# Six-legged beetle walking robot: product brief

**Who and why**
- Hobby robot builders and clubs want a small walking machine in the shape of a stag beetle, to drive, study and program.
- The large jaws, bowed legs and working mechanism should be on show.
- Volume: 30 a year.

**Walking**
- Walks at 0.06 m/s or more on a hard, level floor, and turns on the spot.
- Stands without power.
- Keeps 30 mm clear under the body.

**Size and mass**
- Within 210 mm long, 190 mm wide and 130 mm high, at every position of the legs.
- No more than 500 g, ready to walk.

**Power and control**
- Runs 2 hours on one 3.7 V, 2,500 mAh cell of size 18650, without a protection cap, flat or button top, at most 18.6 x 65.2 mm.
- The cell is changed without tools and charged outside the robot.
- Obeys a common 38 kHz infrared handset.
- Has an off switch within reach of a finger.
- Brings out nine electrical lines, each with room for two test clips.

**Handling it must survive**
- A hand leaning on its back: 50 N.
- A sideways knock on a foot: 10 N.
- A finger on the end of the clip terminals: 20 N.
- A downward knock on a jaw: 10 N.
- A jammed leg with the power on.

**Surroundings and service**
- Dry indoor rooms.
- ISO metric screws; the drive comes apart with hand tools.

The designer's answer:

**1. What walking and handling ask of the drive**

I plan on a tripod gait: three feet down, three up. The lone middle foot of a tripod then carries half the weight, and the two end feet on the other side share the rest.
- Weight: about 430 g, or 4.2 N, so 2.1 N a side. With a foot loop up to 17 mm high, a crank needs about 2.1 x 8.5 = 18 mN m.
- A hand on the back: (50 + 4) / 2 = 27 N on the lone middle foot.
- A knock on a foot: 10 N x 60 mm = 0.6 N m on the leg's pin.

**2. Two motors**

- Twelve small servos, two a leg, would draw about 9 W (12 x 0.15 A x 5 V). The cell holds 9.25 Wh, so they would run for an hour, not two.
- One motor for all six legs cannot turn the robot on the spot.
- One motor a side can, by running the sides against each other. A magnet in each crankshaft and a Hall latch under it let the controller hold the sides half a turn apart.

**3. A leg that rides on a crank**

Each leg hangs on a crank pin of 5.5 mm throw and is steadied 34 mm higher by a link to a fixed axis. The crank both lifts and swings the foot, with plain pivots only.
- The front and rear links, 68 and 71 mm, swing on the centre crank's hub. The middle one, 64 mm, swings on the front axle.
- The feet stride 28 to 30 mm in half a turn. The throw leaves about 6 mm between the rear and middle legs.
- The front and rear links slope opposite ways, so the spacing of those two feet changes by about 10 mm within a stance. The simple linkage makes them scuff by that much. What this takes from the speed is open; if it is too much, the end legs' links must swing on higher fixed axes, so that they lie nearer level.

**4. Taking the turn to the end cranks**

The cranks stand 64 mm apart. Filling those gaps with spur wheels would take about eight more at 11 g each, which brings the robot to some 518 g, over the limit. One straight rod a side does the job.

It passes a dead centre twice a turn, where running play leaves the end cranks loose by about 11 degrees. A second rod set a quarter turn away would cure this, but needs another set of crank pins and pushes the legs further out. Whether one rod will do stays open until starts from a dead centre have been tried. Meanwhile I guard against wear:
- the rod is 1.5 mm thick and hard anodised;
- its eyes run on broad steel pins, 5.425 mm across;
- the bush and axle seats in the rail are reamed in the same jig as the rod's eyes, so their centres agree.

**5. Gearing that fits beside the cell**

- The motor is a 23.8 mm brushed can giving 1 mN m at 5,240 rpm. A 3:1 bevel pair and two 14:66 spur stages make 67:1, so the crank turns at 79 rpm.
- At 70% efficiency the crank gets 47 mN m, and 117 at the driver's 1 A limit, against the 18 needed. A worm at perhaps 40% would leave 27.
- A single spur stage after the bevel would need a wheel of 311 teeth, 156 mm across.
- A motor set crosswise needs 47 mm with its shaft. Half the allowed width, less cell bay and leg stack, leaves 95 - 11 - 38 = 46 mm. So the motor lies lengthwise and the bevel turns the corner.
- The bevel wheel and first pinion idle on the crankshaft, so two shafts 20 mm apart carry every gear but the motor's pinion.
- At full motor stall, 0.21 N m, the last wheel's teeth see 210 / 16.5 = 13 N, or about 28 MPa in brass.

**6. Legs far outside their bearings**

The middle foot stands 33 mm outside the crankshaft's outer bush. The hand load bends the 2.95 mm shaft with 27 x 32.7 = 880 N mm, about 350 MPa. That calls for quenched and tempered 42CrMo4, with 900 MPa yield.

The leg studs are of the same steel. A knock puts about 195 MPa in their 3.15 mm journals. The broad root below spreads the leverage on the crank, so the thread's 1.9 mm neck is pulled by 600 / 2.7 = 220 N, or 78 MPa besides its tightening.

**7. A frame from two gear housings**

- Each housing is milled from 6061, 62 x 34 x 19 mm, open above and below so that the gears show. One design serves both sides, turned over.
- A 3 mm rail outside it carries the end axles. A knock on a rear foot bends the rail over 47 mm, 470 / 16.5 = 28 MPa in the full section, and twists it with 0.65 N m, about 24 MPa in shear. The countersunk screw hole raises both, but 6061 yields at about 270.
- The cell holder and a front plate join the two housings.

**8. Cell, controls and clips**

- The cell lies on the centre line between the housings, snapped under two lips. A ribbon lifts it out.
- The control board hangs below, with a microcontroller, a two-bridge motor driver, a 2 A fuse, a guard against a reversed cell and a cut-off at 2.93 V.
- The toggle at the rear holds the main switch on, so a broken switch lead also stops the robot.
- Eighteen posts on a strip behind the cell give each of nine lines two clips.

**9. Jaws and legs that look like a beetle's**

- The jaws are 2 mm 5052 sheet with bent tabs behind the front plate. A 10 N knock on the tip acts 62 mm ahead of the 9.6 mm wide root: about 97 MPa, against a yield near 190.
- The legs bow outward and are painted PA12.

**Making, at 30 a year**

No piece repays a mould or a die.
- Printed PA12: legs, cell holder, terminal strip. Pivot holes and seats are reamed or drilled afterwards.
- Laser-cut sheet: rails, rods, links, plates, jaws. Links and jaws are also bent.
- Milled: housings and cranks.
- Turned: shafts, studs, axles, bushes, posts. Spur gears are turned, then hobbed.
- Bought: motors, bevel pairs, cell, switch, infrared receiver, magnets, connectors, screws.

**Assembly and service**

1. Press the bushes into the empty housing, where each pair can be reamed in line. Add motor, shim and bevel pinion.
2. Screw on the rail with its axles, then hang the middle leg's link.
3. Hold each gear cluster in the bay, feed its shaft in from outside and tighten the set screw. The shafts draw out the same way.
4. Add end cranks, rod, return arm and legs, and turn the side by hand.
5. Fit out the holder, join both sides to it, then screw on the front plate with the jaws.
6. Plug in the leads. None crosses a moving joint. The cell goes in last.

The crank pins must be kept greased.

**Check against the brief**

- Length: met, about 184 mm of 210 with a front foot fully forward.
- Width: met, 166 mm of 190 over the middle feet.
- Height: met, at most about 116 mm of 130 with a leg raised.
- Mass: met by estimate. My budget was 380 g; the pieces add up to about 430 g of the 500 allowed, mostly through brass gears and steel shafts.
- Speed: 2 x 79 / 60 x 28 mm = 0.074 m/s at the motor's working point; to be tested with foot slip.
- Turning on the spot: to be tested; the sides can run against each other, but the feet scuff.
- Clearance: met. The lowest leads hang 20 mm under the shafts, which leaves about 40 mm as the body bobs, against the 30 asked.
- Standing without power: to be tested; only gear and motor friction holds the cranks.
- Running time: 9.25 Wh / 2.7 W = 3.4 h with both motors at their rated load, before losses; to be tested.
- Cell: it lifts out without tools, and the longest leaves the 9 mm spring 5.8 mm. Its width isn't assured: beside the ribbon the pocket has 19 - 2 x 0.15 = 18.7 mm for 18.6, so each print must be gauged, and the pocket widened if it binds.
- Off switch: met, its lever's tip is 11 mm behind the terminal strip's foot.
- Nine lines: met, with two posts each, 6.75 mm apart.
- Handset: to be tested; the 38 kHz receiver is fitted, but the controller's software is still to be written.
- Hand, 50 N: the shaft holds at 350 MPa. The load may turn the cranks back until the body settles a few millimetres; to be tested.
- Foot, 10 N: met by calculation, 195 MPa in the stud and, with the pin at its lowest, 655 / 2.52 = 260 MPa in the crankshaft, both of 900. The printed leg sees 570 / 40 = 14 MPa of about 45.
- Terminals, 20 N: estimated at 18 MPa and 0.4 mm of droop; to be tested.
- Jaw, 10 N: met by calculation, 97 MPa in the jaw and up to about 160 MPa beside the front plate's slots, both of 190.
- Jammed leg: the teeth hold. The driver limits the current to 1 A, so a stalled motor takes 2 W. The software that is to stop a side whose index goes missing isn't written yet; it must be, and the motor's heat tested with it, before release.
- Indoor use: met for dry rooms, with the board varnished and the gears and pins greased. The gear bays are open, so dust needs wiping out.
- Metric screws and hand tools: met for the drive. Changing the control board needs a soldering iron.
- Weakest point: a start from a dead centre on a floor with much grip may stall. This needs testing first; if it does stall, each side must get the second rod and its crank pins.

design.py (build123d, millimetres) builds the pieces and their assembly, and ends with product, the parts list, where each made piece names the folder of its shop programs. Its other words: bodies: what moves as one, the first standing still; joins: how the copies of a body hold; joints: a tree, each at 0 in the pose drawn; holds_by: the pair that keeps a setting, or hand, or load; cables: drawn only; order: each copy with the way it comes from, and how far; show: about six seconds of the product at work; yearly: how many are made in a year; spec: the ratings, loads, sizes and flows of such a product; balances: it walks, flies, swims or balances. Part 1 of 2:

FILE: design.py
"""A six-legged walker. x is forward, y to its left, z up.

Each side has a motor, a bevel stage and two spur stages that turn a double crank.
A coupling rod takes the turn on to a front and a rear crank. Every leg rides on a
crank pin and is steadied at its top by a link that swings about a fixed axis: the end
legs' on the centre crank's hub, the middle leg's on the front axle. All three cranks
have one throw, so the feet of a tripod take the same stride, 28 to 30 mm.
A magnet in each crankshaft lets the controller hold the sides half a turn apart.
Gears, pins and bushes are greased, and threads in metal set with thread locker.
"""
from math import acos, atan, atan2, cos, degrees, hypot, pi, radians, sin, tan

from build123d import *


RIGHT, LEFT = SIDES = (-1, 1)
PLAY = 0.05  # between faces that turn on each other
FLOAT = 0.15  # left over in a stack of gears or eyes, for their tolerances
SLACK = 0.25  # round what goes into a printed hole or slot
RUN = 0.05  # off a shaft that runs in a reamed hole
TIGHT, INNER_TIGHT, OUTER_TIGHT = 0.02, 0.03, 0.04  # on a knurled or a ground seat, and on the two bushes' turned ones
COAT = 0.025  # what hard anodising takes from a bore
LEAD, EDGE = 0.3, 0.2  # lead-in chamfers and broken edges
PITCH = {2: 0.4, 2.5: 0.45}  # ISO metric coarse

# Linkage
CRANK_PITCH = 64
THROW, CRANK_ANGLE = 5.5, 20  # the throw leaves 6 mm between the rear and the middle leg
LINK_L, GUIDE_LINK_L = 68, 64  # the front and the middle leg's
REAR_LINK_L = 71  # it reaches the crank's hub, so that the rear leg swings
LINK_W, LINK_T, LINK_BEND_R = 9.5, 1.2, 1.5
JOG, JOG_END, JOG_RUN = 4.2, 6, 10
ROD_W, ROD_T = 8.5, 1.5
EYE_D = 5.5
PIN_D, PIN_THREAD, PIN_THREAD_L = 3, 2.5, 3.7
WASHER_T, THRUST_D = 0.5, 8.5

# Leg: x up from the row of pin holes, z outward from the boss's inner face
LEG_TOP, LEG_BELLY, LEG_FOOT = 42, -10, -63
LEG_END_W, LEG_W, LEG_CORNER, LEG_EDGE = 12.5, 22, 1.5, 0.9
LEG_OUTSIDE = (-7.8, 10, 16.8)
LEG_INSIDE = (-10.3, 6.6, 13.9)
GROOVE_W, GROOVE_DEPTH = 0.9, 0.4
BOSS_W, BOSS_H, BOSS_EDGE, HOLE_PITCH = 6, 9.4, 0.5, 5.7
LEG_SCREW, LEG_SCREW_L, LEG_FLOAT = 2, 4, 0.3  # its head lies flush, over a shoulder in the hole
LEG_RECESS_D = 4.2  # takes that head
TOP_PIN_X, TOP_BOSS_D, TOP_BOSS_Z = 34, 6.5, -10.8
TOP_HEAD_D, TOP_HEAD_H, TOP_KEY = 4.8, 0.9, 1.5
TOE_X, TOE_D, TOE_Z, TOE_HOLE = -57.5, 5.5, 10.5, 1.5
INSERT_L, LEG_INSERT_L = 3, 4  # heat-set inserts

# Gear housing and rail
HOUSING_REAR, HOUSING_FRONT, HOUSING_IN, HOUSING_OUT = -20, 42, 11, 45
HOUSING_H, WALL = 19, 1.5
CORNER_IN, BOSS_R, MID_BOSS_X, POCKET_R = 2.8, 2.3, 10.5, 1.6
CORNER_THREAD, CORNER_DEPTH = 2.5, 6
RIB_T, RIB_W, RIB_H = 2, 7, 14  # takes the front plate's screws
ACCESS_D = 4.2  # lets a driver reach the motor's screws
RAIL_L, RAIL_H, RAIL_T, RAIL_CHAMFER = 138, 11, 3, 3
RAIL_SCREW, RAIL_SCREW_L, RAIL_HOLE_L = 2.5, 8, 7
RAIL_SLOT_X, RAIL_SLOT_L = 15, 18  # the countershaft goes in through it
PLATE_L, PLATE_H, PLATE_T = 74, 15, 2
PLATE_SCREW_Y, PLATE_SCREW_Z, PLATE_SCREW_L = 34.5, 4.5, 5
SLOT_IN, SLOT_OUT, SLOT_W, SLOT_Z = 7.5, 27.5, 3.4, 3.1

# Shafts and bushes
SHAFT_D, FLAT_DEPTH, FLAT_L = 3, 0.5, 4
MAGNET_D, MAGNET_L, MAGNET_SEAT = 2, 4, 1.5  # in the crankshaft's inner end
HUB_SCREW_L, SMALL_SCREW_L = 4, 2.5  # set screws
INNER_BUSH_D, INNER_FLANGE_D, INNER_FLANGE_T, PILOT_L = 5, 7, 0.5, 1.4
COUNTER_FLANGE_D = 6  # the countershaft's inner bush reaches to its wheel's hub
OUTER_BUSH_D, OUTER_BUSH_L, FLANGE_D, FLANGE_T, SPIGOT_D = 8, 4, 18, 1, 5
FLANGE_RIM_T = 0.5
COLLAR_D, COLLAR_L, SPACER_D = 7.5, 4.4, 6

# Gears
MODULE, WHEEL_TEETH, PINION_TEETH, SHIFT, BACKLASH = 0.5, 66, 14, 0.3, 0.03  # tooth counts
WHEEL_W, WHEEL_HUB_D, WHEEL_HUB_L, PINION_W = 3, 10, 5, 4  # the brass wheels' hubs are slimmed for lightness
FIRST_WHEEL_Y = 26.2  # its outer face, from the middle
WHEEL_RIM_D, WHEEL_WEB_T = 29.8, 0.6  # dished on the hub's side for lightness
SLEEVE_D, SLEEVE_FREE_D = 5, 4.9  # under the pinions' roots so that the hob runs out
NEST_L = 3.5  # a pinion's sleeve goes this deep into the wheel beside it
# A stock pair of straight bevel gears, 20 degrees, with a contact ratio of 1.58
BEVEL_MODULE, BEVEL_WHEEL_TEETH, BEVEL_PINION_TEETH, BEVEL_FACE = 0.6, 45, 15, 4  # tooth counts
BEVEL_SHIFT, BEVEL_BACKLASH = 0.35, 0.1
BEVEL_HUB_D, BEVEL_WEB_Z, BEVEL_BACK_Z, BEVEL_END_Z = 7.5, -5, -6, -7
BEVEL_PINION_HUB_D, BEVEL_PINION_BACK, BEVEL_SCREW_Z = 6.5, -18, -16
SHIM = (5, 2.2, 0.3)  # between the motor's boss and the pinion's back; it sets the mesh

# Cranks
WEB_T, WEB_R, WEB_TIP_R = 2, 4, 3.5
STUB_AF, STUB_L, ARM_SCREW, ARM_SCREW_L = 3.8, 1.5, 2.5, 6  # the hexagon that carries the return arm, keyed by one cut corner
RETURN_T, RETURN_R, RETURN_TIP_R, RETURN_BOSS_D = 3.2, 4, 3, 5.5  # thin enough to pass behind the leg's bow
END_HUB_D, END_ARM_T, END_R, END_TIP_R = 6, PIN_THREAD_L, 3.5, 2.75
AXLE_D, AXLE_L, AXLE_RECESS_D, AXLE_FLANGE_D = 4, 8.7, 5, 6.5
AXLE_THREAD, AXLE_SCREW_L, AXLE_HOLE_L = 2.5, 5, 6.5  # keeps the end crank on
STUD_D, STUD_HOLE_L, RELIEF_L, SOCKET_DEPTH = 3.2, 5.4, 1, 1.2

# Motor
MOTOR_Y, MOTOR_D, MOTOR_L, MOTOR_NOSE_D, MOTOR_NOSE_L, MOTOR_BELL_L = 25, 23.8, 36.5, 19, 2.5, 1.5
MOTOR_BOSS_D, MOTOR_SHAFT_D, MOTOR_SHAFT_L, MOTOR_FLAT = 6.2, 2, 10.5, 0.25
MOTOR_SCREW_R, MOTOR_SCREW_ANGLE = 7.5, 50
RING_FROM, RING_TO, RING_T, RING_GAP = -23, -6, 0.5, 7
VENT_Z, VENT_W, VENT_L, VENT_R, VENT_ANGLE = -27, 3.5, 10, 1.2, 145
TAG_PITCH, TAG_L = 14, 3

# Mandible: its outline in plan, each corner with its radius
MANDIBLE_Z, MANDIBLE_T, MANDIBLE_BEND_R = 9.8, 2, 2
TAB_IN, TAB_OUT, TAB_BOTTOM, TAB_SCREW_Y, TAB_SCREW_Z, TAB_SCREW_L = 1, 10.6, -7.5, 4.5, 4, 4  # screwed to the back of the front plate
MANDIBLE = [(44.5, 15.4, 1), (71, 29.7, 18), (97, 28.3, 6), (106.5, 22.8, 0.8), (92.3, 24.2, 2), (91.4, 16.3, 0.8), (86.5, 23, 2.5),
            (73, 23.5, 4), (77.1, 10.6, 0.8), (67, 19.3, 2), (49, 7.5, 3), (47.5, 1, 0.8)]

# Cell holder
CELL_D, CELL_L, CELL_X, CELL_Z = 18.4, 65, -39, 10.5  # an IEC 18650 cell without a protection cap, flat or button top
HOLDER_REAR, HOLDER_FRONT, HOLDER_W, HOLDER_TOP, HOLDER_FLOOR = -52, 35, 21.6, 17.2, -0.2
POCKET_W, HOLDER_WALL, FLOOR_T = 19, 1.5, 1.2
FIN_PITCH, FIN_W, FIN_H, FINS = 2.5, 1.2, 0.6, 17
SADDLES_X, SADDLE_W, SADDLE_GAP = (-36, -4, 23), 2, 1  # they stand free of the walls
LIP_L, LIP_W, LIP_H = 16, 5.6, 0.75  # one round lip on each wall, at the cell's middle
HOLLOW_Z, HOLLOW_DEPTH = 3.2, 0.3  # behind the housings the walls are thinned, so that they can spring
RIBBON_X, RIBBON_W, RIBBON_T, RIBBON_END = -27, 6, 0.15, 2  # lifts the cell out
DUCT_W, DUCT_T = 14, 3.8  # for the strip's harness
SKIRT_Z, LUG_W, LUG_T = -4.5, 7, 2
PILOT_SLOT_TRAVEL, PILOT_SLOT_DEPTH = 0.5, 3.2  # the counter bush's slot, between its end centres; it stops short of the board's boss
CONTACT_W, CONTACT_TOP, CONTACT_T, CONTACT_TAG_W, CONTACT_HOLE = 12, 15, 0.5, 1.6, 2
TONGUE_W = 3  # the contact's tip, level with the holder's rim
PIP_D, PIP_TIP_D, PIP_H, PIP_TAIL_D = 6, 4, 1, 2  # reaches the sunken cap of a flat-top cell
SPRING_D, SPRING_WIRE, SPRING_L, SPRING_FREE = 7, 0.7, 6, 9  # wire and free length

# Stop switch: a sub-miniature toggle in a plate behind the holder, up for on and down for off
SWITCH_Z, CHEEK_T, CHEEK_H = 3.5, 1.5, 7
SWITCH_PLATE_T, SWITCH_PLATE_R, SWITCH_PLATE_EAR = 1.5, 5, 3
SWITCH_H, SWITCH_W, SWITCH_L, SWITCH_LUG_L, SWITCH_LUG_PITCH = 8, 5, 7.5, 3, 2.54
SWITCH_THREAD, SWITCH_NECK_L, SWITCH_NUT_AF, SWITCH_NUT_T = 5, 5.5, 8, 2.5  # M5 x 0.5
LEVER_D, LEVER_L, LEVER_PIVOT, LEVER_THROW = 2.4, 7.5, 4, 24

# Remote receiver: lens up on a shelf in the holder's nose, with a view all round
RECEIVER_X, RECEIVER_Z, RECEIVER_LEAD_Y, RECEIVER_PITCH, RECEIVER_HOLE = 32.3, 14.4, 5.5, 2.54, 0.9
RECEIVER_W, RECEIVER_L, RECEIVER_T, LENS_D, RECEIVER_LEAD = 5, 7, 2.8, 4, 0.5

# Terminal strip
STRIP_X, STRIP_Z, STRIP_L, STRIP_W, STRIP_H, STRIP_R = -48.8, 19, 64, 13.6, 4.2, 0.6
WAYS, POST_PITCH, POST_D, POST_H = 9, 6.75, 4.4, 4.8
STRIP_ROOF, STRIP_RIM, TAIL_D, TAIL_L = 2, 1, 1.6, 3.7
SHANK_D, SHANK_TIGHT = 2, 0.08  # a post's knurled seat in the strip
SEAT_W = 3.8  # the pillars that the strip's front edge stands on
WEB_SPAN, STRIP_WEB_T = 58, 2  # the web that carries the strip's ends
FOOT_W, FOOT_T, FOOT_H, FOOT_R = 15.6, 7.5, 5.6, 1.5
FOOT_SCREW_Y, FOOT_SCREW_Z, FOOT_SCREW_L = 4.5, 11.2, 12
STRIP_BOARD_L, STRIP_BOARD_W, STRIP_BOARD_T = 61.4, 11, 1

# Control board, parts downward under the holder
BOARD_REAR, BOARD_FRONT, BOARD_W, BOARD_T, BOARD_Z = -47.8, 36.5, 18.4, 1.2, -3
BOARD_SCREWS, BOARD_HOLE = [(-26.5, 6), (-6.5, -6), (25.5, 6)], 2.5
SENSOR_Y = 6.9  # a Hall latch under each magnet
MOTOR_SOCKET_X, MOTOR_SOCKET_Y, HARNESS_SOCKET_X = -33.5, 4.2, -40.5
PH = (5.9, 4.5, 6, 2)  # JST PH, two ways: length, width, height, pitch
PICO = (13, 3.2, 4.2, 1.25)  # Molex PicoBlade, nine ways
SWITCH_SOCKET_X, SWITCH_SOCKET_Y, SMALL_PICO = -45, 5.8, (4.25, *PICO[1:])  # two ways
PLUG_PROUD = 2
HARNESS = ["AUX", "REMOTE", "RX", "TX", "UPDI", "INDEX_R", "INDEX_L", "PA3", "GND"]  # the strip's ways

# Places that follow from the sizes. The _Y values are distances from the middle, of the inner face.
AXIS_Z = -LEG_FOOT + THROW * sin(radians(CRANK_ANGLE))
COUNTER_X = MODULE * (WHEEL_TEETH + PINION_TEETH) / 2
CORNERS_X = (HOUSING_REAR + CORNER_IN, HOUSING_FRONT - CORNER_IN)
CORNERS_Y = (HOUSING_IN + CORNER_IN, HOUSING_OUT - CORNER_IN)
SHAFT_Y = HOUSING_IN - PILOT_L + LEAD
BAY_IN, BAY_OUT = HOUSING_IN + WALL + INNER_FLANGE_T + PLAY, HOUSING_OUT - OUTER_BUSH_L - PLAY
WHEEL_L = WHEEL_W + WHEEL_HUB_L
COUNTER_FLANGE_T = FIRST_WHEEL_Y - WHEEL_L - FLOAT - HOUSING_IN - WALL
OUTPUT_WHEEL_Y = BAY_OUT - WHEEL_L
IDLER_L, IDLER_TEETH_AT = OUTPUT_WHEEL_Y + NEST_L - FLOAT - BAY_IN, FIRST_WHEEL_Y - (WHEEL_W + PINION_W) / 2 - BAY_IN
COUNTER_Y = FIRST_WHEEL_Y - NEST_L
COUNTER_L, COUNTER_TEETH_AT = BAY_OUT - COUNTER_Y, OUTPUT_WHEEL_Y + (WHEEL_W - PINION_W) / 2 - COUNTER_Y
RAIL_Y = HOUSING_OUT + FLANGE_T
RAIL_OUT = RAIL_Y + RAIL_T
HUB_Y = RAIL_OUT + COLLAR_L + 2 * PLAY
FRONT_LINK_Y = HUB_Y + PLAY
LAYER = LINK_T + WASHER_T + 2 * PLAY
REAR_LINK_Y = FRONT_LINK_Y + LAYER
WEB_Y = REAR_LINK_Y + LAYER
WEB_FACE_Y = WEB_Y + WEB_T
ROD_Y = WEB_FACE_Y + WASHER_T + 2 * PLAY
ARM_FACE_Y = ROD_Y - WASHER_T - 2 * PLAY
RETURN_Y = ROD_Y + ROD_T + WASHER_T + 2 * PLAY
GUIDE_LINK_Y = RAIL_OUT + WASHER_T + PLAY
FRONT_LEG_Y, MID_LEG_Y, REAR_LEG_Y = (y + LAYER - TOP_BOSS_Z for y in (FRONT_LINK_Y - JOG, GUIDE_LINK_Y + JOG, REAR_LINK_Y - JOG))
AXLE_ROOT_L, ROOT_L = (WASHER_T + PLAY + eye + FLOAT for eye in (LINK_T, ROD_T))  # of an axle and a stud: room for a washer and an eye
ROD_PIN_D = EYE_D - COAT - RUN
LEG_SEAT = BOSS_H - LEG_SCREW  # a cap screw's head is one diameter high
STUDS_Y = (ARM_FACE_Y, RETURN_Y + PIN_THREAD_L, ARM_FACE_Y)
FRONT_STUD_L, MIDDLE_STUD_L, REAR_STUD_L = (y + LEG_SEAT - root for y, root in zip((FRONT_LEG_Y, MID_LEG_Y, REAR_LEG_Y), STUDS_Y))
MIDDLE_ROOT_L = MID_LEG_Y - PLAY - STUDS_Y[1]
AXLE_RECESS = ARM_FACE_Y - RAIL_OUT - AXLE_L + FLOAT
TOP_PIN_L = WASHER_T + LINK_T + 2 * FLOAT
CONTACTS_X = (CELL_X - SPRING_L - CONTACT_T / 2, CELL_X + CELL_L + PIP_H + CONTACT_T / 2)
RECEIVER_LEADS_X = [RECEIVER_X + k * RECEIVER_PITCH for k in (1, 0, -1)]
BEVEL_CONE = BEVEL_MODULE * hypot(BEVEL_WHEEL_TEETH, BEVEL_PINION_TEETH) / 2
RATIO = (WHEEL_TEETH / PINION_TEETH) ** 2 * BEVEL_WHEEL_TEETH / BEVEL_PINION_TEETH
POSTS = [(row * POST_PITCH / 2, (way - (WAYS - 1) / 2) * POST_PITCH) for way in range(WAYS) for row in (-1, 1)]
UP = (Align.CENTER, Align.CENTER, Align.MIN)
DOWN = (Align.CENTER, Align.CENTER, Align.MAX)


def polar(r, angle, centre=(0, 0)):
    return centre[0] + r * cos(radians(angle)), centre[1] + r * sin(radians(angle))


def bearing(a, b):
    """The direction from a to b, in degrees."""
    return degrees(atan2(b[1] - a[1], b[0] - a[0]))


def block(x0, x1, y0, y1, z0, z1, mode=Mode.ADD):
    """A box between its faces, as a feature of the part being built."""
    with Locations(((x0 + x1) / 2, (y0 + y1) / 2, (z0 + z1) / 2)):
        Box(abs(x1 - x0), abs(y1 - y0), abs(z1 - z0), mode=mode)


def round_bar(d, z0, z1, at=(0, 0), mode=Mode.ADD):
    with Locations((*at, (z0 + z1) / 2)):
        Cylinder(d / 2, abs(z1 - z0), mode=mode)


def rims(part, d, *heights):
    """The circular edges of that diameter at those heights."""
    return [e for e in part.edges().filter_by(GeomType.CIRCLE) if abs(2 * e.radius - d) < 1e-4 and any(abs(e.arc_center.Z - z) < 1e-4 for z in heights)]


def hexagon(across):
    return Wire.make_polygon([(*polar(across / 2 / cos(pi / 6), 60 * k), 0) for k in range(6)])


def keyed_hexagon(across):
    """A hexagon's corners, with the one on x cut off, so that it fits in one position only."""
    return [polar(across / 2 / cos(pi / 12), 15), *[polar(across / 2 / cos(pi / 6), 60 * k) for k in range(1, 6)], polar(across / 2 / cos(pi / 12), -15)]


def hex_socket(across, top, depth):
    with Locations((0, 0, top)):
        add(Solid.extrude(Face(hexagon(across)), (0, 0, -depth)), mode=Mode.SUBTRACT)


def cross_hole(d, z, length):
    """A radial hole from the axis outward, along x."""
    with Locations(Plane((0, 0, z), z_dir=(1, 0, 0))):
        Cylinder(d / 2, length, align=UP, mode=Mode.SUBTRACT)


def arm_outline(length, r0, r1):
    """Two round ends joined by their tangents, along x."""
    lean = degrees(acos((r0 - r1) / length))
    with BuildSketch(mode=Mode.PRIVATE) as outline:
        with BuildLine():
            hub = ThreePointArc(polar(r0, lean), (-r0, 0), polar(r0, -lean))
            tip = ThreePointArc(polar(r1, -lean, (length, 0)), (length + r1, 0), polar(r1, lean, (length, 0)))
            Line(hub @ 1, tip @ 0)
            Line(tip @ 1, hub @ 0)
        make_face()
    return outline.sketch


# ---------------------------------------------------------------- legs and links

def leg_section(inner, outer):
    """The leg seen from its edge, between two bows."""
    with BuildSketch(Plane.XZ, mode=Mode.PRIVATE) as section:
        with BuildLine():
            bows = [ThreePointArc(*zip((LEG_TOP, LEG_BELLY, LEG_FOOT), bow)) for bow in (inner, outer)]
            for end in (0, 1):
                Line(bows[0] @ end, bows[1] @ end)
        make_face()
    return section.sketch


def make_leg():
    with BuildPart() as leg:
        with BuildSketch() as plan:
            with BuildLine():
                edges = [ThreePointArc((LEG_TOP, s * LEG_END_W / 2), (LEG_BELLY, s * LEG_W / 2), (LEG_FOOT, s * LEG_END_W / 2)) for s in SIDES]
                for end in (0, 1):
                    Line(edges[0] @ end, edges[1] @ end)
            make_face()
            fillet(plan.vertices(), LEG_CORNER)
        extrude(amount=LEG_W, both=True)
        extrude(leg_section(LEG_INSIDE, LEG_OUTSIDE), LEG_W, both=True, mode=Mode.INTERSECT)
        fillet([e for face in leg.faces().sort_by(SortBy.AREA)[-2:] for e in face.edges()], LEG_EDGE)
        groove = leg_section([z - GROOVE_DEPTH for z in LEG_OUTSIDE], [z + 1 for z in LEG_OUTSIDE])
        extrude(groove, GROOVE_W / 2, both=True, mode=Mode.SUBTRACT)
        with BuildPart() as boss:
            with BuildSketch():
                SlotCenterToCenter(2 * HOLE_PITCH, BOSS_W, rotation=90)
            extrude(amount=BOSS_H)
            fillet(boss.faces().filter_by(Plane.XY).edges(), BOSS_EDGE)
        with BuildPart():  # the round bosses end inside the blade
            round_bar(TOP_BOSS_D, TOP_BOSS_Z, 0, (TOP_PIN_X, 0))
            round_bar(TOE_D, TOE_Z, LEG_OUTSIDE[2], (TOE_X, 0))
            extrude(leg_section([z + 1 for z in LEG_INSIDE], [z + LEG_W for z in LEG_OUTSIDE]), LEG_W, both=True, mode=Mode.SUBTRACT)
        with Locations((0, 0, BOSS_H)), GridLocations(0, HOLE_PITCH, 1, 3):
            CounterBoreHole(STUD_D / 2, LEG_RECESS_D / 2, BOSS_H - LEG_SEAT + LEG_FLOAT)
        chamfer(rims(leg, STUD_D, 0), LEAD)
        round_bar(PIN_THREAD + 1, TOP_BOSS_Z, TOP_BOSS_Z + LEG_INSERT_L + 0.2, (TOP_PIN_X, 0), Mode.SUBTRACT)
        with Locations((TOE_X, 0)):
            Hole(TOE_HOLE / 2)
    return leg.part


def link_outline(length):
    with BuildSketch(mode=Mode.PRIVATE) as outline:
        with Locations((length / 2, 0)):
            SlotCenterToCenter(length, LINK_W)
    return outline.sketch


def link(length, pin_face):
    """The large eye is at the origin; the end with the top pin is joggled along z, and the pin enters it at the height pin_face."""
    spine = [(-LINK_W, 0), (length - JOG_END - JOG_RUN, 0), (length - JOG_END, JOG), (length + LINK_W, JOG)]
    with BuildPart() as strap:
        with BuildSketch(Plane.XZ.shift_origin((0, 0, LINK_T / 2))):
            with BuildLine():
                FilletPolyline(*spine, radius=LINK_BEND_R + LINK_T / 2)
            trace(line_width=LINK_T)
        extrude(amount=LINK_W, both=True)
        extrude(link_outline(length), LINK_W, both=True, mode=Mode.INTERSECT)
        Hole(EYE_D / 2)
        with Locations((length, 0)):
            Hole(PIN_D / 2)
        chamfer(rims(strap, EYE_D, 0) + rims(strap, PIN_D, pin_face), LEAD)
    return strap.part


FRONT_LINK, GUIDE_LINK, REAR_LINK = (LINK_L, JOG + LINK_T), (GUIDE_LINK_L, JOG), (REAR_LINK_L, JOG + LINK_T)


def make_link():
    return link(*FRONT_LINK)


def make_guide_link():
    return link(*GUIDE_LINK)


def make_rear_link():
    return link(*REAR_LINK)


def rod_outline():
    with BuildSketch(mode=Mode.PRIVATE) as outline:
        SlotCenterToCenter(2 * CRANK_PITCH, ROD_W)
    return outline.sketch


def make_coupling_rod():
    """Hard anodised, so that its eyes keep their play through the dead centres."""
    with BuildPart() as rod:
        extrude(rod_outline(), ROD_T)
        with GridLocations(CRANK_PITCH, 0, 3, 1):
            Hole(EYE_D / 2)
        chamfer(rims(rod, EYE_D, 0), LEAD)
    return rod.part


def relief_diameter(thread):
    return round(thread - 1.3 * PITCH[thread], 1)


def threaded_end(part):
    """The thread of a pin, below its shoulder on z = 0."""
    round_bar(relief_diameter(PIN_THREAD), -RELIEF_L, 0)
    round_bar(PIN_THREAD, -PIN_THREAD_L, -RELIEF_L)
    chamfer(rims(part, PIN_THREAD, -PIN_THREAD_L), LEAD)


def make_top_pin():
    top = TOP_PIN_L + TOP_HEAD_H
    with BuildPart() as pin:
        round_bar(PIN_D - RUN, 0, TOP_PIN_L)
        round_bar(TOP_HEAD_D, TOP_PIN_L, top)
        threaded_end(pin)
        chamfer(rims(pin, TOP_HEAD_D, top), EDGE)
        hex_socket(TOP_KEY, top, SOCKET_DEPTH)
    return pin.part


def stud(length, root_l=ROOT_L):
    """A crank pin. Its broad root takes the leg's leverage and carries the rod's eye; the leg's screw goes in below its socket."""
    with BuildPart() as pin:
        round_bar(ROD_PIN_D, 0, root_l)
        round_bar(STUD_D - RUN, root_l, length)
        threaded_end(pin)
        chamfer(rims(pin, STUD_D - RUN, length), LEAD)
        chamfer(rims(pin, ROD_PIN_D, root_l), EDGE)  # the eye has the lead-in
        round_bar(LEG_SCREW, length - STUD_HOLE_L, length, mode=Mode.SUBTRACT)
        hex_socket(LEG_SCREW, length, SOCKET_DEPTH)
    return pin.part


def make_front_stud():
    return stud(FRONT_STUD_L)


def make_middle_stud():
    return stud(MIDDLE_STUD_L, MIDDLE_ROOT_L)


def make_rear_stud():
    return stud(REAR_STUD_L)


def ring(d, bore, length, lead=0):
    with BuildPart() as spacer:
        round_bar(d, 0, length)
        Hole(bore / 2)
        if lead:
            chamfer(rims(spacer, bore, 0, length), lead)
    return spacer.part


# Plain rings: outside, bore, length
COLLAR = (COLLAR_D, SHAFT_D + 0.1, COLLAR_L)
LEG_SPACER = (SPACER_D, STUD_D + 0.1, REAR_LEG_Y - FRONT_LEG_Y - PLAY)
THRUST_WASHER = (THRUST_D, EYE_D + 0.2, WASHER_T)
STANDOFF = (SPACER_D, RAIL_SCREW + 0.2, FLANGE_T)


def make_collar():
    return ring(*COLLAR, LEAD)


def make_leg_spacer():
    return ring(*LEG_SPACER, LEAD)


def make_rail_standoff():
    return ring(*STANDOFF)


def make_thrust_washer():
    return ring(*THRUST_WASHER)


# ---------------------------------------------------------------- cranks and shafts

END_HUB_Z = RAIL_OUT + AXLE_ROOT_L + PLAY - ARM_FACE_Y
STUB_Z, CENTRE_HUB_Z = RETURN_Y - WEB_FACE_Y, HUB_Y - WEB_FACE_Y


def thread_relief(thread, top, at=(0, 0)):
    """A counterbore for the fillet and the unfinished turns under a screw's head."""
    round_bar(screw_seat(thread)[0], top - RELIEF_L, top, at, Mode.SUBTRACT)


def make_end_crank():
    """The arm's outer face is z = 0. The hub runs on the axle."""
    with BuildPart() as crank:
        extrude(arm_outline(THROW, END_R, END_TIP_R), -END_ARM_T)
        round_bar(END_HUB_D, END_HUB_Z, -END_ARM_T)
        CounterBoreHole(AXLE_D / 2, AXLE_RECESS_D / 2, AXLE_RECESS)
        with Locations((THROW, 0)):
            Hole(PIN_THREAD / 2)
        chamfer(rims(crank, AXLE_D, END_HUB_Z), LEAD)
    return crank.part


def make_axle():
    """Its spigot is pressed into the rail, up to the flange; at the front the middle leg's link swings on its root."""
    journal, spigot = AXLE_D - COAT - RUN, AXLE_D + TIGHT
    with BuildPart() as axle:
        round_bar(spigot, -RAIL_T, 0)
        round_bar(AXLE_FLANGE_D, 0, WASHER_T)
        round_bar(EYE_D - RUN, WASHER_T, AXLE_ROOT_L)
        round_bar(journal, AXLE_ROOT_L, AXLE_L)
        chamfer(rims(axle, spigot, -RAIL_T) + rims(axle, journal, AXLE_L) + rims(axle, EYE_D - RUN, AXLE_ROOT_L), LEAD)
        round_bar(AXLE_THREAD, AXLE_L - AXLE_HOLE_L, AXLE_L, mode=Mode.SUBTRACT)
        thread_relief(AXLE_THREAD, AXLE_L)
    return axle.part


def stub_outline():
    """On the pin, with its cut corner toward the shaft."""
    with BuildSketch(mode=Mode.PRIVATE) as outline:
        with Locations((THROW, 0)):
            Polygon(*keyed_hexagon(STUB_AF - RUN), rotation=180, align=None)
    return outline.sketch


def make_centre_crank():
    """The web's outer face is z = 0. The front and the rear link swing on its hub; the coupling rod rides on its pin."""
    with BuildPart() as crank:
        extrude(arm_outline(THROW, WEB_R, WEB_TIP_R), -WEB_T)
        round_bar(EYE_D - RUN, CENTRE_HUB_Z, -WEB_T)
        round_bar(ROD_PIN_D, 0, STUB_Z, (THROW, 0))
        extrude(Plane.XY.offset(STUB_Z) * stub_outline(), STUB_L, dir=(0, 0, 1))
        chamfer(crank.faces().sort_by(Axis.Z)[-1].edges(), LEAD)
        round_bar(ARM_SCREW, -WEB_T, STUB_Z + STUB_L, (THROW, 0), Mode.SUBTRACT)
        thread_relief(ARM_SCREW, STUB_Z + STUB_L, (THROW, 0))
        Hole(SHAFT_D / 2)
        chamfer(rims(crank, SHAFT_D, CENTRE_HUB_Z) + rims(crank, EYE_D - RUN, CENTRE_HUB_Z) + rims(crank, ROD_PIN_D, STUB_Z), LEAD)
    return crank.part


def make_return_arm():
    """Reaches back across the axis to carry the middle leg half a turn from the others."""
    with BuildPart() as arm:
        extrude(arm_outline(2 * THROW, RETURN_R, RETURN_TIP_R), RETURN_T)
        round_bar(RETURN_BOSS_D, RETURN_T, PIN_THREAD_L, (2 * THROW, 0))
        with Locations((0, 0, RETURN_T)):
            countersunk(ARM_SCREW)
        with BuildSketch():
            Polygon(*keyed_hexagon(STUB_AF), align=None)
        extrude(amount=RETURN_T, mode=Mode.SUBTRACT)
        with Locations((2 * THROW, 0)):
            Hole(PIN_THREAD / 2)
    return arm.part


# Shafts from their inner end: length, middle of the flat, length of the knurled seat at the outer end, depth of the magnet's seat
CRANKSHAFT = (WEB_FACE_Y - SHAFT_Y, BAY_OUT - WHEEL_HUB_L / 2 - SHAFT_Y, WEB_FACE_Y - HUB_Y, MAGNET_SEAT)
COUNTERSHAFT = (RAIL_Y - SHAFT_Y, FIRST_WHEEL_Y - WHEEL_W - WHEEL_HUB_L / 2 - SHAFT_Y)


def shaft(length, flat_at, seat=0, magnet_seat=0):
    """It draws out through its bushes once its wheel's set screw is slack."""
    with BuildPart() as rod:
        round_bar(SHAFT_D - RUN, 0, length)
        if seat:
            round_bar(SHAFT_D + TIGHT, length - seat, length)
        ends = rod.edges().filter_by(GeomType.CIRCLE).sort_by(Axis.Z)
        chamfer([ends[0], ends[-1]], LEAD)
        block(SHAFT_D / 2 - FLAT_DEPTH, SHAFT_D, -SHAFT_D, SHAFT_D, flat_at - FLAT_L / 2, flat_at + FLAT_L / 2, Mode.SUBTRACT)
        if magnet_seat:
            round_bar(MAGNET_D + RUN, 0, magnet_seat, mode=Mode.SUBTRACT)
    return rod.part


def make_crankshaft():
    return shaft(*CRANKSHAFT)


def make_countershaft():
    return shaft(*COUNTERSHAFT)


def inner_bush(flange_d, flange_t):
    """Its tail stands through the wall and locates the cell holder."""
    with BuildPart() as bush:
        round_bar(flange_d, 0, flange_t)
        round_bar(INNER_BUSH_D + INNER_TIGHT, -WALL - PILOT_L, 0)
        Hole(SHAFT_D / 2)
        chamfer(rims(bush, INNER_BUSH_D + INNER_TIGHT, -WALL - PILOT_L) + rims(bush, SHAFT_D, flange_t), LEAD)
    return bush.part


def make_inner_bush():
    return inner_bush(INNER_FLANGE_D, INNER_FLANGE_T)


def make_counter_bush():
    return inner_bush(COUNTER_FLANGE_D, COUNTER_FLANGE_T)


def outer_bush(spigot_l):
    """Closes the hole that the inner bush goes in by; the rail lies on its shoulder."""
    top = FLANGE_T + spigot_l
    with BuildPart() as bush:
        round_bar(FLANGE_D, 0, FLANGE_RIM_T)
        round_bar(OUTER_BUSH_D, FLANGE_RIM_T, FLANGE_T)
        round_bar(OUTER_BUSH_D + OUTER_TIGHT, -OUTER_BUSH_L, 0)
        if spigot_l:
            round_bar(SPIGOT_D - RUN, FLANGE_T, top)
        Hole(SHAFT_D / 2)
        chamfer(rims(bush, OUTER_BUSH_D + OUTER_TIGHT, -OUTER_BUSH_L) + rims(bush, SPIGOT_D - RUN, top), LEAD)
        chamfer(rims(bush, SHAFT_D, -OUTER_BUSH_L, top), LEAD)
    return bush.part


def make_outer_bush():
    """The crankshaft's; its spigot locates the rail."""
    return outer_bush(RAIL_T)


def make_counter_outer_bush():
    return outer_bush(0)


# ---------------------------------------------------------------- gears

def half_tooth(r, pitch_r, thickness, pressure):
    """Half the angle that an involute tooth takes up at radius r."""
    def involute(a):
        return tan(a) - a
    base_r = pitch_r * cos(radians(pressure))
    return degrees(thickness / 2 / pitch_r + involute(radians(pressure)) - involute(acos(min(base_r / r, 1))))


def tip_diameter(teeth, shift):
    return MODULE * (teeth + 2 + 2 * shift)


def spur_outline(teeth, shift):
    """20 degree involute teeth, the first on x."""
    pitch_r, tip_r = MODULE * teeth / 2, tip_diameter(teeth, shift) / 2
    root_r = tip_r - 2.25 * MODULE
    thickness = MODULE * (pi / 2 + 2 * shift * tan(radians(20))) - BACKLASH
    flank = [(r, half_tooth(r, pitch_r, thickness, 20)) for r in (root_r + (tip_r - root_r) * k / 4 for k in range(5))]
    with BuildSketch(mode=Mode.PRIVATE) as outline:
        with BuildLine():
            for k in range(teeth):
                at, on = 360 * k / teeth, 360 * (k + 1) / teeth
                rise = Spline([polar(r, at - a) for r, a in flank])
                fall = Spline([polar(r, at + a) for r, a in flank])
                ThreePointArc(rise @ 1, polar(tip_r, at), fall @ 1)
                ThreePointArc(fall @ 0, polar(root_r, (at + on) / 2), polar(root_r, on - flank[0][1]))
        make_face()
    return outline.sketch


def make_spur_gear():
    """The nest in its flat side grips the counter pinion, or pilots the idler, so that each shaft's gears go in as one."""
    with BuildPart() as gear:
        extrude(spur_outline(WHEEL_TEETH, -SHIFT), WHEEL_W, dir=(0, 0, 1))
        round_bar(WHEEL_RIM_D, WHEEL_WEB_T, WHEEL_W, mode=Mode.SUBTRACT)
        round_bar(WHEEL_HUB_D, WHEEL_WEB_T, WHEEL_L)
        Hole(SHAFT_D / 2)
        round_bar(SLEEVE_D, 0, NEST_L, mode=Mode.SUBTRACT)
        chamfer(rims(gear, WHEEL_HUB_D, WHEEL_L) + rims(gear, SHAFT_D, NEST_L, WHEEL_L) + rims(gear, SLEEVE_D, 0), LEAD)
        cross_hole(2.5, WHEEL_W + WHEEL_HUB_L / 2, WHEEL_HUB_D)
    return gear.part


def pinion(length, teeth_at, seat):
    """Teeth on a long sleeve; seat is the length below them that is knurled for a wheel."""
    with BuildPart() as gear:
        extrude(Plane.XY.offset(teeth_at) * spur_outline(PINION_TEETH, SHIFT), PINION_W, dir=(0, 0, 1))
        round_bar(SLEEVE_FREE_D, 0, length)
        round_bar(SLEEVE_D + TIGHT, teeth_at - seat, teeth_at)
        Hole(SHAFT_D / 2)
        chamfer([edge for d in (SLEEVE_FREE_D, SLEEVE_D + TIGHT, SHAFT_D) for edge in rims(gear, d, 0, length)], LEAD)
    return gear.part


BEVEL_HUB_Z = BAY_IN + IDLER_TEETH_AT - MOTOR_Y
IDLER_PINION = (IDLER_L, IDLER_TEETH_AT, BEVEL_HUB_Z - BEVEL_END_Z)
COUNTER_PINION = (COUNTER_L, COUNTER_TEETH_AT, COUNTER_TEETH_AT)


def make_idler_pinion():
    return pinion(*IDLER_PINION)


def make_counter_pinion():
    return pinion(*COUNTER_PINION)


def cone_angle(teeth):
    return atan(teeth / (BEVEL_WHEEL_TEETH + BEVEL_PINION_TEETH - teeth))


def on_cone(teeth, distance, height):
    """(radius, z) at a distance from the apex along the pitch cone, and a height above it as measured at the large end."""
    angle, height = cone_angle(teeth), height * distance / BEVEL_CONE
    return distance * sin(angle) + height * cos(angle), -distance * cos(angle) + height * sin(angle)


def bevel_tooth(teeth):
    """At the large end: the heights of root and tip over the pitch cone, and the thickness on it."""
    shift = BEVEL_SHIFT if teeth == BEVEL_PINION_TEETH else -BEVEL_SHIFT
    return BEVEL_MODULE * (shift - 1.25), BEVEL_MODULE * (shift + 1), BEVEL_MODULE * (pi / 2 + 2 * shift * tan(radians(20))) - BEVEL_BACKLASH / 2


def bevel_flank(teeth):
    """One involute flank of a tooth gap on the back cone, as (across, height) from the root up."""
    root, tip, thickness = bevel_tooth(teeth)
    pitch_r = BEVEL_CONE * tan(cone_angle(teeth))
    flank = []
    for r in (pitch_r + root + (tip + PLAY - root) * k / 6 for k in range(7)):
        up, across = polar(r, degrees(pi * BEVEL_MODULE / 2 / pitch_r) - half_tooth(r, pitch_r, thickness, 20))
        flank.append((across, up - pitch_r))
    return flank


def bevel_gap(teeth):
    """The room between two teeth, on x; it tapers to the apex at the origin."""
    flank, angle = bevel_flank(teeth), cone_angle(teeth)
    with BuildPart(mode=Mode.PRIVATE) as gap:
        for distance in (BEVEL_CONE - BEVEL_FACE - 0.8, BEVEL_CONE + 0.3):
            r, z = on_cone(teeth, distance, 0)
            with BuildSketch(Plane((r, 0, z), x_dir=(0, 1, 0), z_dir=(sin(angle), 0, -cos(angle)))):
                with BuildLine():
                    sides = [Spline([(s * u * distance / BEVEL_CONE, v * distance / BEVEL_CONE) for u, v in flank]) for s in SIDES]
                    Line(sides[0] @ 0, sides[1] @ 0)
                    Polyline(sides[0] @ 1, (0, 2 * BEVEL_MODULE), sides[1] @ 1)
                make_face()
        loft(ruled=True)
    return gap.part


def bevel_blank(teeth):
    """The turned outline, from the bore on the apex side round to the bore at the back."""
    toe, (root, tip, thickness) = BEVEL_CONE - BEVEL_FACE, bevel_tooth(teeth)
    rim = [on_cone(teeth, *p) for p in ((toe, root - EDGE), (toe, tip), (BEVEL_CONE, tip), (BEVEL_CONE, root - EDGE))]
    if teeth == BEVEL_WHEEL_TEETH:
        bore, hub = SLEEVE_D / 2, BEVEL_HUB_D / 2
        return [(bore, BEVEL_HUB_Z), (hub, BEVEL_HUB_Z), (hub, BEVEL_WEB_Z), (rim[0][0], BEVEL_WEB_Z), *rim,
                (rim[3][0], BEVEL_BACK_Z), (hub, BEVEL_BACK_Z), (hub, BEVEL_END_Z), (bore, BEVEL_END_Z)]
    bore, hub = MOTOR_SHAFT_D / 2, BEVEL_PINION_HUB_D / 2
    return [(bore, rim[1][1]), *rim[1:], (hub, rim[3][1]), (hub, BEVEL_PINION_BACK), (bore, BEVEL_PINION_BACK)]


def bevel_gear(teeth, first_gap):
    gap = bevel_gap(teeth)
    with BuildPart(mode=Mode.PRIVATE) as gear:
        with BuildSketch(Plane.XZ.rotated((0, 0, first_gap + 180 / teeth))):
            Polygon(*bevel_blank(teeth)[::-1], align=None)
        revolve(axis=Axis.Z)
        with PolarLocations(0, teeth, first_gap):
            add(gap, mode=Mode.SUBTRACT)
    return gear.part


def make_bevel_wheel():
    with BuildPart() as gear:
        add(bevel_gear(BEVEL_WHEEL_TEETH, 0))
        chamfer(rims(gear, SLEEVE_D, BEVEL_HUB_Z), LEAD)
    return gear.part


def make_bevel_pinion():
    with BuildPart() as gear:
        add(bevel_gear(BEVEL_PINION_TEETH, 90))
        chamfer(rims(gear, MOTOR_SHAFT_D, BEVEL_PINION_BACK), LEAD)
        cross_hole(2, BEVEL_SCREW_Z, BEVEL_PINION_HUB_D)
    return gear.part


# ---------------------------------------------------------------- frame

MOTOR_SCREWS = [polar(s * MOTOR_SCREW_R, MOTOR_SCREW_ANGLE) for s in SIDES]


def bay_outline(rib):
    """The open gear bay in plan, with or without the rib behind the front wall."""
    rear, front, inner, outer = HOUSING_REAR + WALL, HOUSING_FRONT - WALL, HOUSING_IN + WALL, HOUSING_OUT - WALL
    with BuildSketch(mode=Mode.PRIVATE) as bay:
        with Locations((rear, inner)):
            Rectangle(front - rear, outer - inner, align=Align.MIN)
        for x, wall_x in zip(CORNERS_X, (HOUSING_REAR, HOUSING_FRONT)):
            for y, wall_y in zip(CORNERS_Y, (HOUSING_IN, HOUSING_OUT)):
                with Locations((wall_x, wall_y)):
                    RectangleRounded(2 * (CORNER_IN + BOSS_R), 2 * (CORNER_IN + BOSS_R), BOSS_R, mode=Mode.SUBTRACT)
        with Locations((MID_BOSS_X, inner), (MID_BOSS_X, outer)):
            Circle(BOSS_R, mode=Mode.SUBTRACT)
        if rib:
            with Locations((front, outer)):
                RectangleRounded(2 * RIB_T, 2 * (outer - PLATE_SCREW_Y + RIB_W / 2 - 1), RIB_T - 0.1, mode=Mode.SUBTRACT)
        offset(amount=-POCKET_R)
        offset(amount=POCKET_R)  # inside corners as the cutter leaves them
    return bay.sketch


def make_gear_housing():
    """The left one; turned over about x it is the right one."""
    with BuildPart() as housing:
        block(HOUSING_REAR, HOUSING_FRONT, HOUSING_IN, HOUSING_OUT, -HOUSING_H / 2, HOUSING_H / 2)
        extrude(bay_outline(True), HOUSING_H, both=True, mode=Mode.SUBTRACT)
        for s in SIDES:
            extrude(Plane.XY.offset(s * RIB_H / 2) * bay_outline(False), HOUSING_H, dir=(0, 0, s), mode=Mode.SUBTRACT)
            for corner in ((x, y) for x in CORNERS_X for y in CORNERS_Y):
                round_bar(CORNER_THREAD, s * HOUSING_H / 2, s * (HOUSING_H / 2 - CORNER_DEPTH), corner, Mode.SUBTRACT)
        with Locations(Plane((0, HOUSING_OUT, 0), x_dir=(1, 0, 0), z_dir=(0, 1, 0))):
            with Locations((0, 0), (COUNTER_X, 0)):
                CounterBoreHole(INNER_BUSH_D / 2, OUTER_BUSH_D / 2, 2 * WALL)
            for x in CORNERS_X:
                round_bar(RAIL_SCREW, 0, -RAIL_HOLE_L, (x, 0), Mode.SUBTRACT)
        with Locations(Plane.YZ):
            round_bar(MOTOR_BOSS_D, HOUSING_REAR, HOUSING_REAR + WALL, (MOTOR_Y, 0), Mode.SUBTRACT)
            for y, z in MOTOR_SCREWS:
                round_bar(2.2, HOUSING_REAR, HOUSING_REAR + WALL, (MOTOR_Y + y, z), Mode.SUBTRACT)
                round_bar(ACCESS_D, HOUSING_FRONT - WALL - RIB_T, HOUSING_FRONT, (MOTOR_Y + y, z), Mode.SUBTRACT)
            for s in SIDES:
                round_bar(2, HOUSING_FRONT - WALL - RIB_T - 1, HOUSING_FRONT, (PLATE_SCREW_Y, s * PLATE_SCREW_Z), Mode.SUBTRACT)
        mouths = [(0, HOUSING_OUT, 0), (COUNTER_X, HOUSING_OUT, 0), (HOUSING_REAR, MOTOR_Y, 0)]
        chamfer([e for e in housing.edges().filter_by(GeomType.CIRCLE) if any((e.arc_center - Vector(mouth)).length < 1e-4 for mouth in mouths)], LEAD)
    return housing.part


def screw_seat(thread):
    """The clearance hole and the countersink of an ISO 10642 screw."""
    return thread + 0.2, 2.24 * thread + 2 * PLAY


def countersunk(thread):
    hole, seat = screw_seat(thread)
    CounterSinkHole(hole / 2, seat / 2, counter_sink_angle=90)


def rail_outline():
    with BuildSketch(mode=Mode.PRIVATE) as outline:
        Rectangle(RAIL_L, RAIL_H)
        chamfer(outline.vertices(), RAIL_CHAMFER)
        with Locations((RAIL_SLOT_X, 0)):
            SlotOverall(RAIL_SLOT_L, SLOT_W, mode=Mode.SUBTRACT)
    return outline.sketch


def make_rail():
    """The seats of the crankshaft's bush and both axles are reamed in the jig that reams the coupling rod's eyes."""
    with BuildPart() as rail:
        extrude(rail_outline(), RAIL_T)
        Hole(SPIGOT_D / 2)
        with GridLocations(2 * CRANK_PITCH, 0, 2, 1):
            Hole(AXLE_D / 2)
        with Locations(*[(x, 0, RAIL_T) for x in CORNERS_X]):
            countersunk(RAIL_SCREW)
        chamfer(rims(rail, SPIGOT_D, 0) + rims(rail, AXLE_D, RAIL_T), LEAD)
    return rail.part


def plate_outline():
    with BuildSketch(mode=Mode.PRIVATE) as outline:
        RectangleRounded(PLATE_L, PLATE_H, 1)
        with GridLocations(SLOT_IN + SLOT_OUT, 2 * SLOT_Z, 2, 2):
            SlotOverall(SLOT_OUT - SLOT_IN, SLOT_W, mode=Mode.SUBTRACT)
    return outline.sketch


def make_front_plate():
    with BuildPart() as plate:
        extrude(plate_outline(), PLATE_T)
        with Locations((0, 0, PLATE_T)), GridLocations(2 * PLATE_SCREW_Y, 2 * PLATE_SCREW_Z, 2, 2):
            countersunk(2)
        with GridLocations(2 * TAB_SCREW_Y, 2 * TAB_SCREW_Z, 2, 2):
            Hole(1)
    return plate.part


TAB_X, TAB_BEND_X = HOUSING_FRONT - MANDIBLE_T, HOUSING_FRONT + MANDIBLE_BEND_R


def mandible_outline(start):
    """The left jaw in plan, with the strip for its tab from x = start."""
    root = TAB_BEND_X + 0.5
    with BuildSketch(mode=Mode.PRIVATE) as outline:
        Polygon(*[(start, TAB_OUT), (root, TAB_OUT), *[p[:2] for p in MANDIBLE], (root + 1, TAB_IN), (start, TAB_IN)][::-1], align=None)
        for x, y, r in MANDIBLE:
            fillet(outline.vertices().sort_by_distance((x, y, 0))[0], r)
    return outline.sketch

def make_left_mandible():
    """Its underside is z = 0; the tab at its root is bent down and lies against the back of the front plate."""
    with BuildPart() as jaw:
        extrude(mandible_outline(TAB_BEND_X), MANDIBLE_T, dir=(0, 0, 1))
        with BuildSketch(Plane.XZ.offset(-TAB_IN)):
            with BuildLine():
                x, z = TAB_X + MANDIBLE_T / 2, MANDIBLE_T / 2
                FilletPolyline((TAB_BEND_X + 0.5, z), (x, z), (x, TAB_BOTTOM - MANDIBLE_Z), radius=MANDIBLE_BEND_R + MANDIBLE_T / 2)
            trace(line_width=MANDIBLE_T)
        extrude(amount=TAB_OUT - TAB_IN, dir=(0, 1, 0))
        with Locations(Plane.YZ):
            for s in SIDES:
                round_bar(2.2, TAB_X, HOUSING_FRONT, (TAB_SCREW_Y, s * TAB_SCREW_Z - MANDIBLE_Z), Mode.SUBTRACT)
    return jaw.part


def make_right_mandible():
    with BuildPart() as jaw:
        add(mirror(make_left_mandible(), Plane.XZ, mode=Mode.PRIVATE))
    return jaw.part


# ---------------------------------------------------------------- supply and electrics

FOOT_X, FOOT_Z = STRIP_X - STRIP_W / 2, FOOT_SCREW_Z - FOOT_H / 2
SWITCH_X = FOOT_X - FOOT_T
MAGNET_Y = SHAFT_Y + MAGNET_SEAT - MAGNET_L
PILOT_HOLE, PILOT_FLOOR = INNER_BUSH_D + 2 * RUN, MAGNET_Y - SLACK - FLOAT
STRIP_BOARD_Z = STRIP_Z + STRIP_H - STRIP_ROOF - STRIP_BOARD_T


def make_cell_holder():
    """z = 0 is the height of the shafts."""
    side, inside, bed = HOLDER_W / 2, POCKET_W / 2, HOLDER_FLOOR + FLOOR_T
    rear, front = CONTACTS_X[0] - CONTACT_T / 2, CONTACTS_X[1] + CONTACT_T / 2
    lug_x, lug_top, deck = CORNERS_X[0], -HOUSING_H / 2, HOUSING_H / 2
    cheek = SWITCH_W / 2 + SLACK
    with BuildPart() as holder:
        block(HOLDER_REAR, HOLDER_FRONT, -side, side, HOLDER_FLOOR, HOLDER_TOP)
        block(rear, front, -inside, inside, bed, HOLDER_TOP, Mode.SUBTRACT)
        block(front + HOLDER_WALL, HOLDER_FRONT, -inside, inside, bed, HOLDER_TOP, Mode.SUBTRACT)
        block(FOOT_X, HOLDER_REAR, -FOOT_W / 2, FOOT_W / 2, FOOT_Z, STRIP_Z)  # the strip's rear edge stands on it, and its foot is screwed to it
        block(STRIP_X - DUCT_T / 2, STRIP_X + DUCT_T / 2, -DUCT_W / 2, DUCT_W / 2, HOLDER_FLOOR, HOLDER_TOP, Mode.SUBTRACT)
        # The receiver's shelf, and the slot for its leads
        block(front, HOLDER_FRONT, -inside, RECEIVER_L / 2, RECEIVER_Z - FLOOR_T, RECEIVER_Z)
        block(front + HOLDER_WALL, HOLDER_FRONT, RECEIVER_LEAD_Y - RECEIVER_HOLE, RECEIVER_LEAD_Y + RECEIVER_HOLE, HOLDER_FLOOR, bed, Mode.SUBTRACT)
        with BuildPart():  # saddles under the cell, with the bosses for the board
            for x in SADDLES_X:
                block(x - SADDLE_W / 2, x + SADDLE_W / 2, SADDLE_GAP - inside, inside - SADDLE_GAP, bed, CELL_Z / 2)
            for x, y in BOARD_SCREWS:
                round_bar(6, BOARD_Z, bed, (x, -y))
            with Locations(Plane.YZ):
                round_bar(CELL_D, rear, front, (0, CELL_Z), Mode.SUBTRACT)
        for s in SIDES:
            # A cheek that keeps the switch from turning, and a pillar under the strip's front edge
            block(SWITCH_X + SLACK, HOLDER_REAR, s * cheek, s * (cheek + CHEEK_T), SWITCH_Z - CHEEK_H / 2, SWITCH_Z + CHEEK_H / 2)
            block(rear + CONTACT_T + SLACK, STRIP_X + STRIP_W / 2, s * (side - SEAT_W), s * side, bed, STRIP_Z)
            block(lug_x - LUG_W / 2, COUNTER_X + LUG_W, s * inside, s * side, SKIRT_Z, HOLDER_FLOOR)
            block(lug_x - LUG_W / 2, lug_x + LUG_W / 2, s * (inside - 0.1), s * side, lug_top - LUG_T, SKIRT_Z)
            block(lug_x - LUG_W / 2, lug_x + LUG_W / 2, s * inside, s * (CORNERS_Y[0] + CORNER_IN), lug_top - LUG_T, lug_top)
            round_bar(CORNER_THREAD + 2 * SLACK, lug_top - LUG_T, lug_top, (lug_x, s * CORNERS_Y[0]), Mode.SUBTRACT)
            for k in range(FINS):
                x = HOLDER_REAR + FIN_PITCH * (k + 0.5)
                block(x - FIN_W / 2, x + FIN_W / 2, s * side, s * (side + FIN_H), HOLDER_FLOOR if x + FIN_W < HOUSING_REAR else deck + 0.3, HOLDER_TOP)
            for k in range(2):
                x = HOLDER_FRONT - FIN_PITCH * (k + 0.5)
                block(x - FIN_W / 2, x + FIN_W / 2, s * inside, s * (inside - FIN_H), bed, HOLDER_TOP)
            # The cell snaps under the lip, far from both cross walls; the hollow keeps the wall off the housing as it springs.
            with BuildSketch(Plane.YZ.offset(CELL_X + CELL_L / 2)):
                with BuildLine():
                    nose = ThreePointArc((s * inside, HOLDER_TOP - LIP_W), (s * (inside - LIP_H), HOLDER_TOP - LIP_W / 2), (s * inside, HOLDER_TOP))
                    Line(nose @ 1, nose @ 0)
                make_face()
            extrude(amount=LIP_L / 2, both=True)
            block(HOUSING_REAR, front - HOLDER_WALL, s * (side - HOLLOW_DEPTH), s * side, HOLLOW_Z, deck + 0.3, Mode.SUBTRACT)
            block(rear + CONTACT_T + SLACK, rear + 2, s * (CONTACT_W / 2 - 1), s * inside, bed, CELL_Z)
            block(front - CONTACT_T, front, s * (CONTACT_W / 2 + SLACK), s * inside, bed, CONTACT_TOP)
            # The crankshaft's bush locates the holder in a round hole; the countershaft's keeps it level in a slot along x.
            with Locations(Plane((0, s * side, 0), z_dir=(0, s, 0))):
                round_bar(PILOT_HOLE, PILOT_FLOOR - side, 0, mode=Mode.SUBTRACT)
                Cone(PILOT_HOLE / 2, PILOT_HOLE / 2 + LEAD, LEAD, align=DOWN, mode=Mode.SUBTRACT)
            with BuildSketch(Plane((COUNTER_X, s * side, 0), x_dir=(1, 0, 0), z_dir=(0, -s, 0))):
                SlotCenterToCenter(PILOT_SLOT_TRAVEL, PILOT_HOLE)
            extrude(amount=PILOT_SLOT_DEPTH, mode=Mode.SUBTRACT)
            chamfer([e for e in holder.edges(Select.LAST) if abs(e.center().Y - s * side) < 1e-4], LEAD)
            with Locations(Plane.YZ):
                round_bar(3, FOOT_X, STRIP_X, (s * FOOT_SCREW_Y, FOOT_SCREW_Z), Mode.SUBTRACT)
        for x, y in BOARD_SCREWS:
            round_bar(3, BOARD_Z, BOARD_Z + INSERT_L + 2, (x, -y), Mode.SUBTRACT)
        for x in CONTACTS_X:
            block(x - CONTACT_T, x + CONTACT_T, -CONTACT_TAG_W / 2 - SLACK, CONTACT_TAG_W / 2 + SLACK, HOLDER_FLOOR, bed, Mode.SUBTRACT)
    return holder.part


def contact_outline():
    bed = HOLDER_FLOOR + FLOOR_T
    with BuildSketch(mode=Mode.PRIVATE) as outline:
        with Locations((0, (bed + CONTACT_TOP) / 2)):
            RectangleRounded(CONTACT_W, CONTACT_TOP - bed, 1.5)
        with Locations((0, BOARD_Z - BOARD_T - 1)):
            Rectangle(CONTACT_TAG_W, CONTACT_TOP, align=(Align.CENTER, Align.MIN))
        with Locations((0, CONTACT_TOP)):
            RectangleRounded(TONGUE_W, 2 * (HOLDER_TOP - CONTACT_TOP), 1)
        with Locations((0, CELL_Z)):
            Circle(PIP_TAIL_D / 2 + 0.1, mode=Mode.SUBTRACT)
    return outline.sketch


def make_cell_contact():
    """Its tag goes through the holder's floor and is soldered into the board."""
    with BuildPart() as contact:
        extrude(contact_outline(), CONTACT_T)
    return contact.part


def make_contact_pip():
    """Soldered into the plus contact. The cell's rim rides over its cone."""
    with BuildPart() as pip:
        round_bar(PIP_D, 0, EDGE)
        with Locations((0, 0, EDGE)):
            Cone(PIP_D / 2, PIP_TIP_D / 2, PIP_H - EDGE, align=UP)
        round_bar(PIP_TAIL_D, -CONTACT_T, 0)
    return pip.part


def make_cell_spring():
    return ring(SPRING_D, SPRING_D - 2 * SPRING_WIRE, SPRING_L)


def make_terminal_strip():
    """Hollow below for its board. It stands on the cell holder; a web along its back carries its ends, and the foot on that web is screwed to the holder."""
    back, low, screws = -STRIP_W / 2, FOOT_Z - STRIP_Z, FOOT_SCREW_Z - STRIP_Z
    with BuildPart() as strip:
        with BuildSketch():
            RectangleRounded(STRIP_W, STRIP_L, STRIP_R)
        extrude(amount=STRIP_H)
        Box(STRIP_W - 2 * STRIP_RIM, STRIP_L - 2 * STRIP_RIM, STRIP_H - STRIP_ROOF, align=UP, mode=Mode.SUBTRACT)
        with BuildPart() as web:
            with BuildSketch(Plane.YZ.offset(back)):
                half = [(FOOT_W / 2, low), (WEB_SPAN / 2, 0), (WEB_SPAN / 2, STRIP_H)]
                Polygon(*half, *[(-y, z) for y, z in half[::-1]], align=None)
            extrude(amount=-STRIP_WEB_T)
            chamfer(web.edges().group_by(Axis.Z)[-1].sort_by(Axis.X)[0], STRIP_WEB_T - EDGE)
        with BuildSketch(Plane.YZ.offset(back)), Locations((0, screws)):
            RectangleRounded(FOOT_W, FOOT_H, FOOT_R)
        extrude(amount=-FOOT_T)
        with Locations(*POSTS):
            Hole(SHANK_D / 2)
        chamfer(rims(strip, SHANK_D, STRIP_H), LEAD)
        with Locations(Plane.YZ):
            for s in SIDES:
                round_bar(2 + SLACK, back - FOOT_T, back, (s * FOOT_SCREW_Y, screws), Mode.SUBTRACT)
    return strip.part


def make_terminal_post():
    """Takes a test clip. Its knurled shank is pressed into the strip, and its tail soldered into the board."""
    shank = SHANK_D + SHANK_TIGHT
    with BuildPart() as post:
        round_bar(POST_D, 0, POST_H)
        round_bar(shank, LEAD - STRIP_ROOF, 0)
        with Locations((0, 0, -STRIP_ROOF)):
            Cone(TAIL_D / 2, shank / 2, LEAD, align=UP)
        round_bar(TAIL_D, -TAIL_L, -STRIP_ROOF)
        chamfer(rims(post, POST_D, POST_H) + rims(post, TAIL_D, -TAIL_L), EDGE)
    return post.part
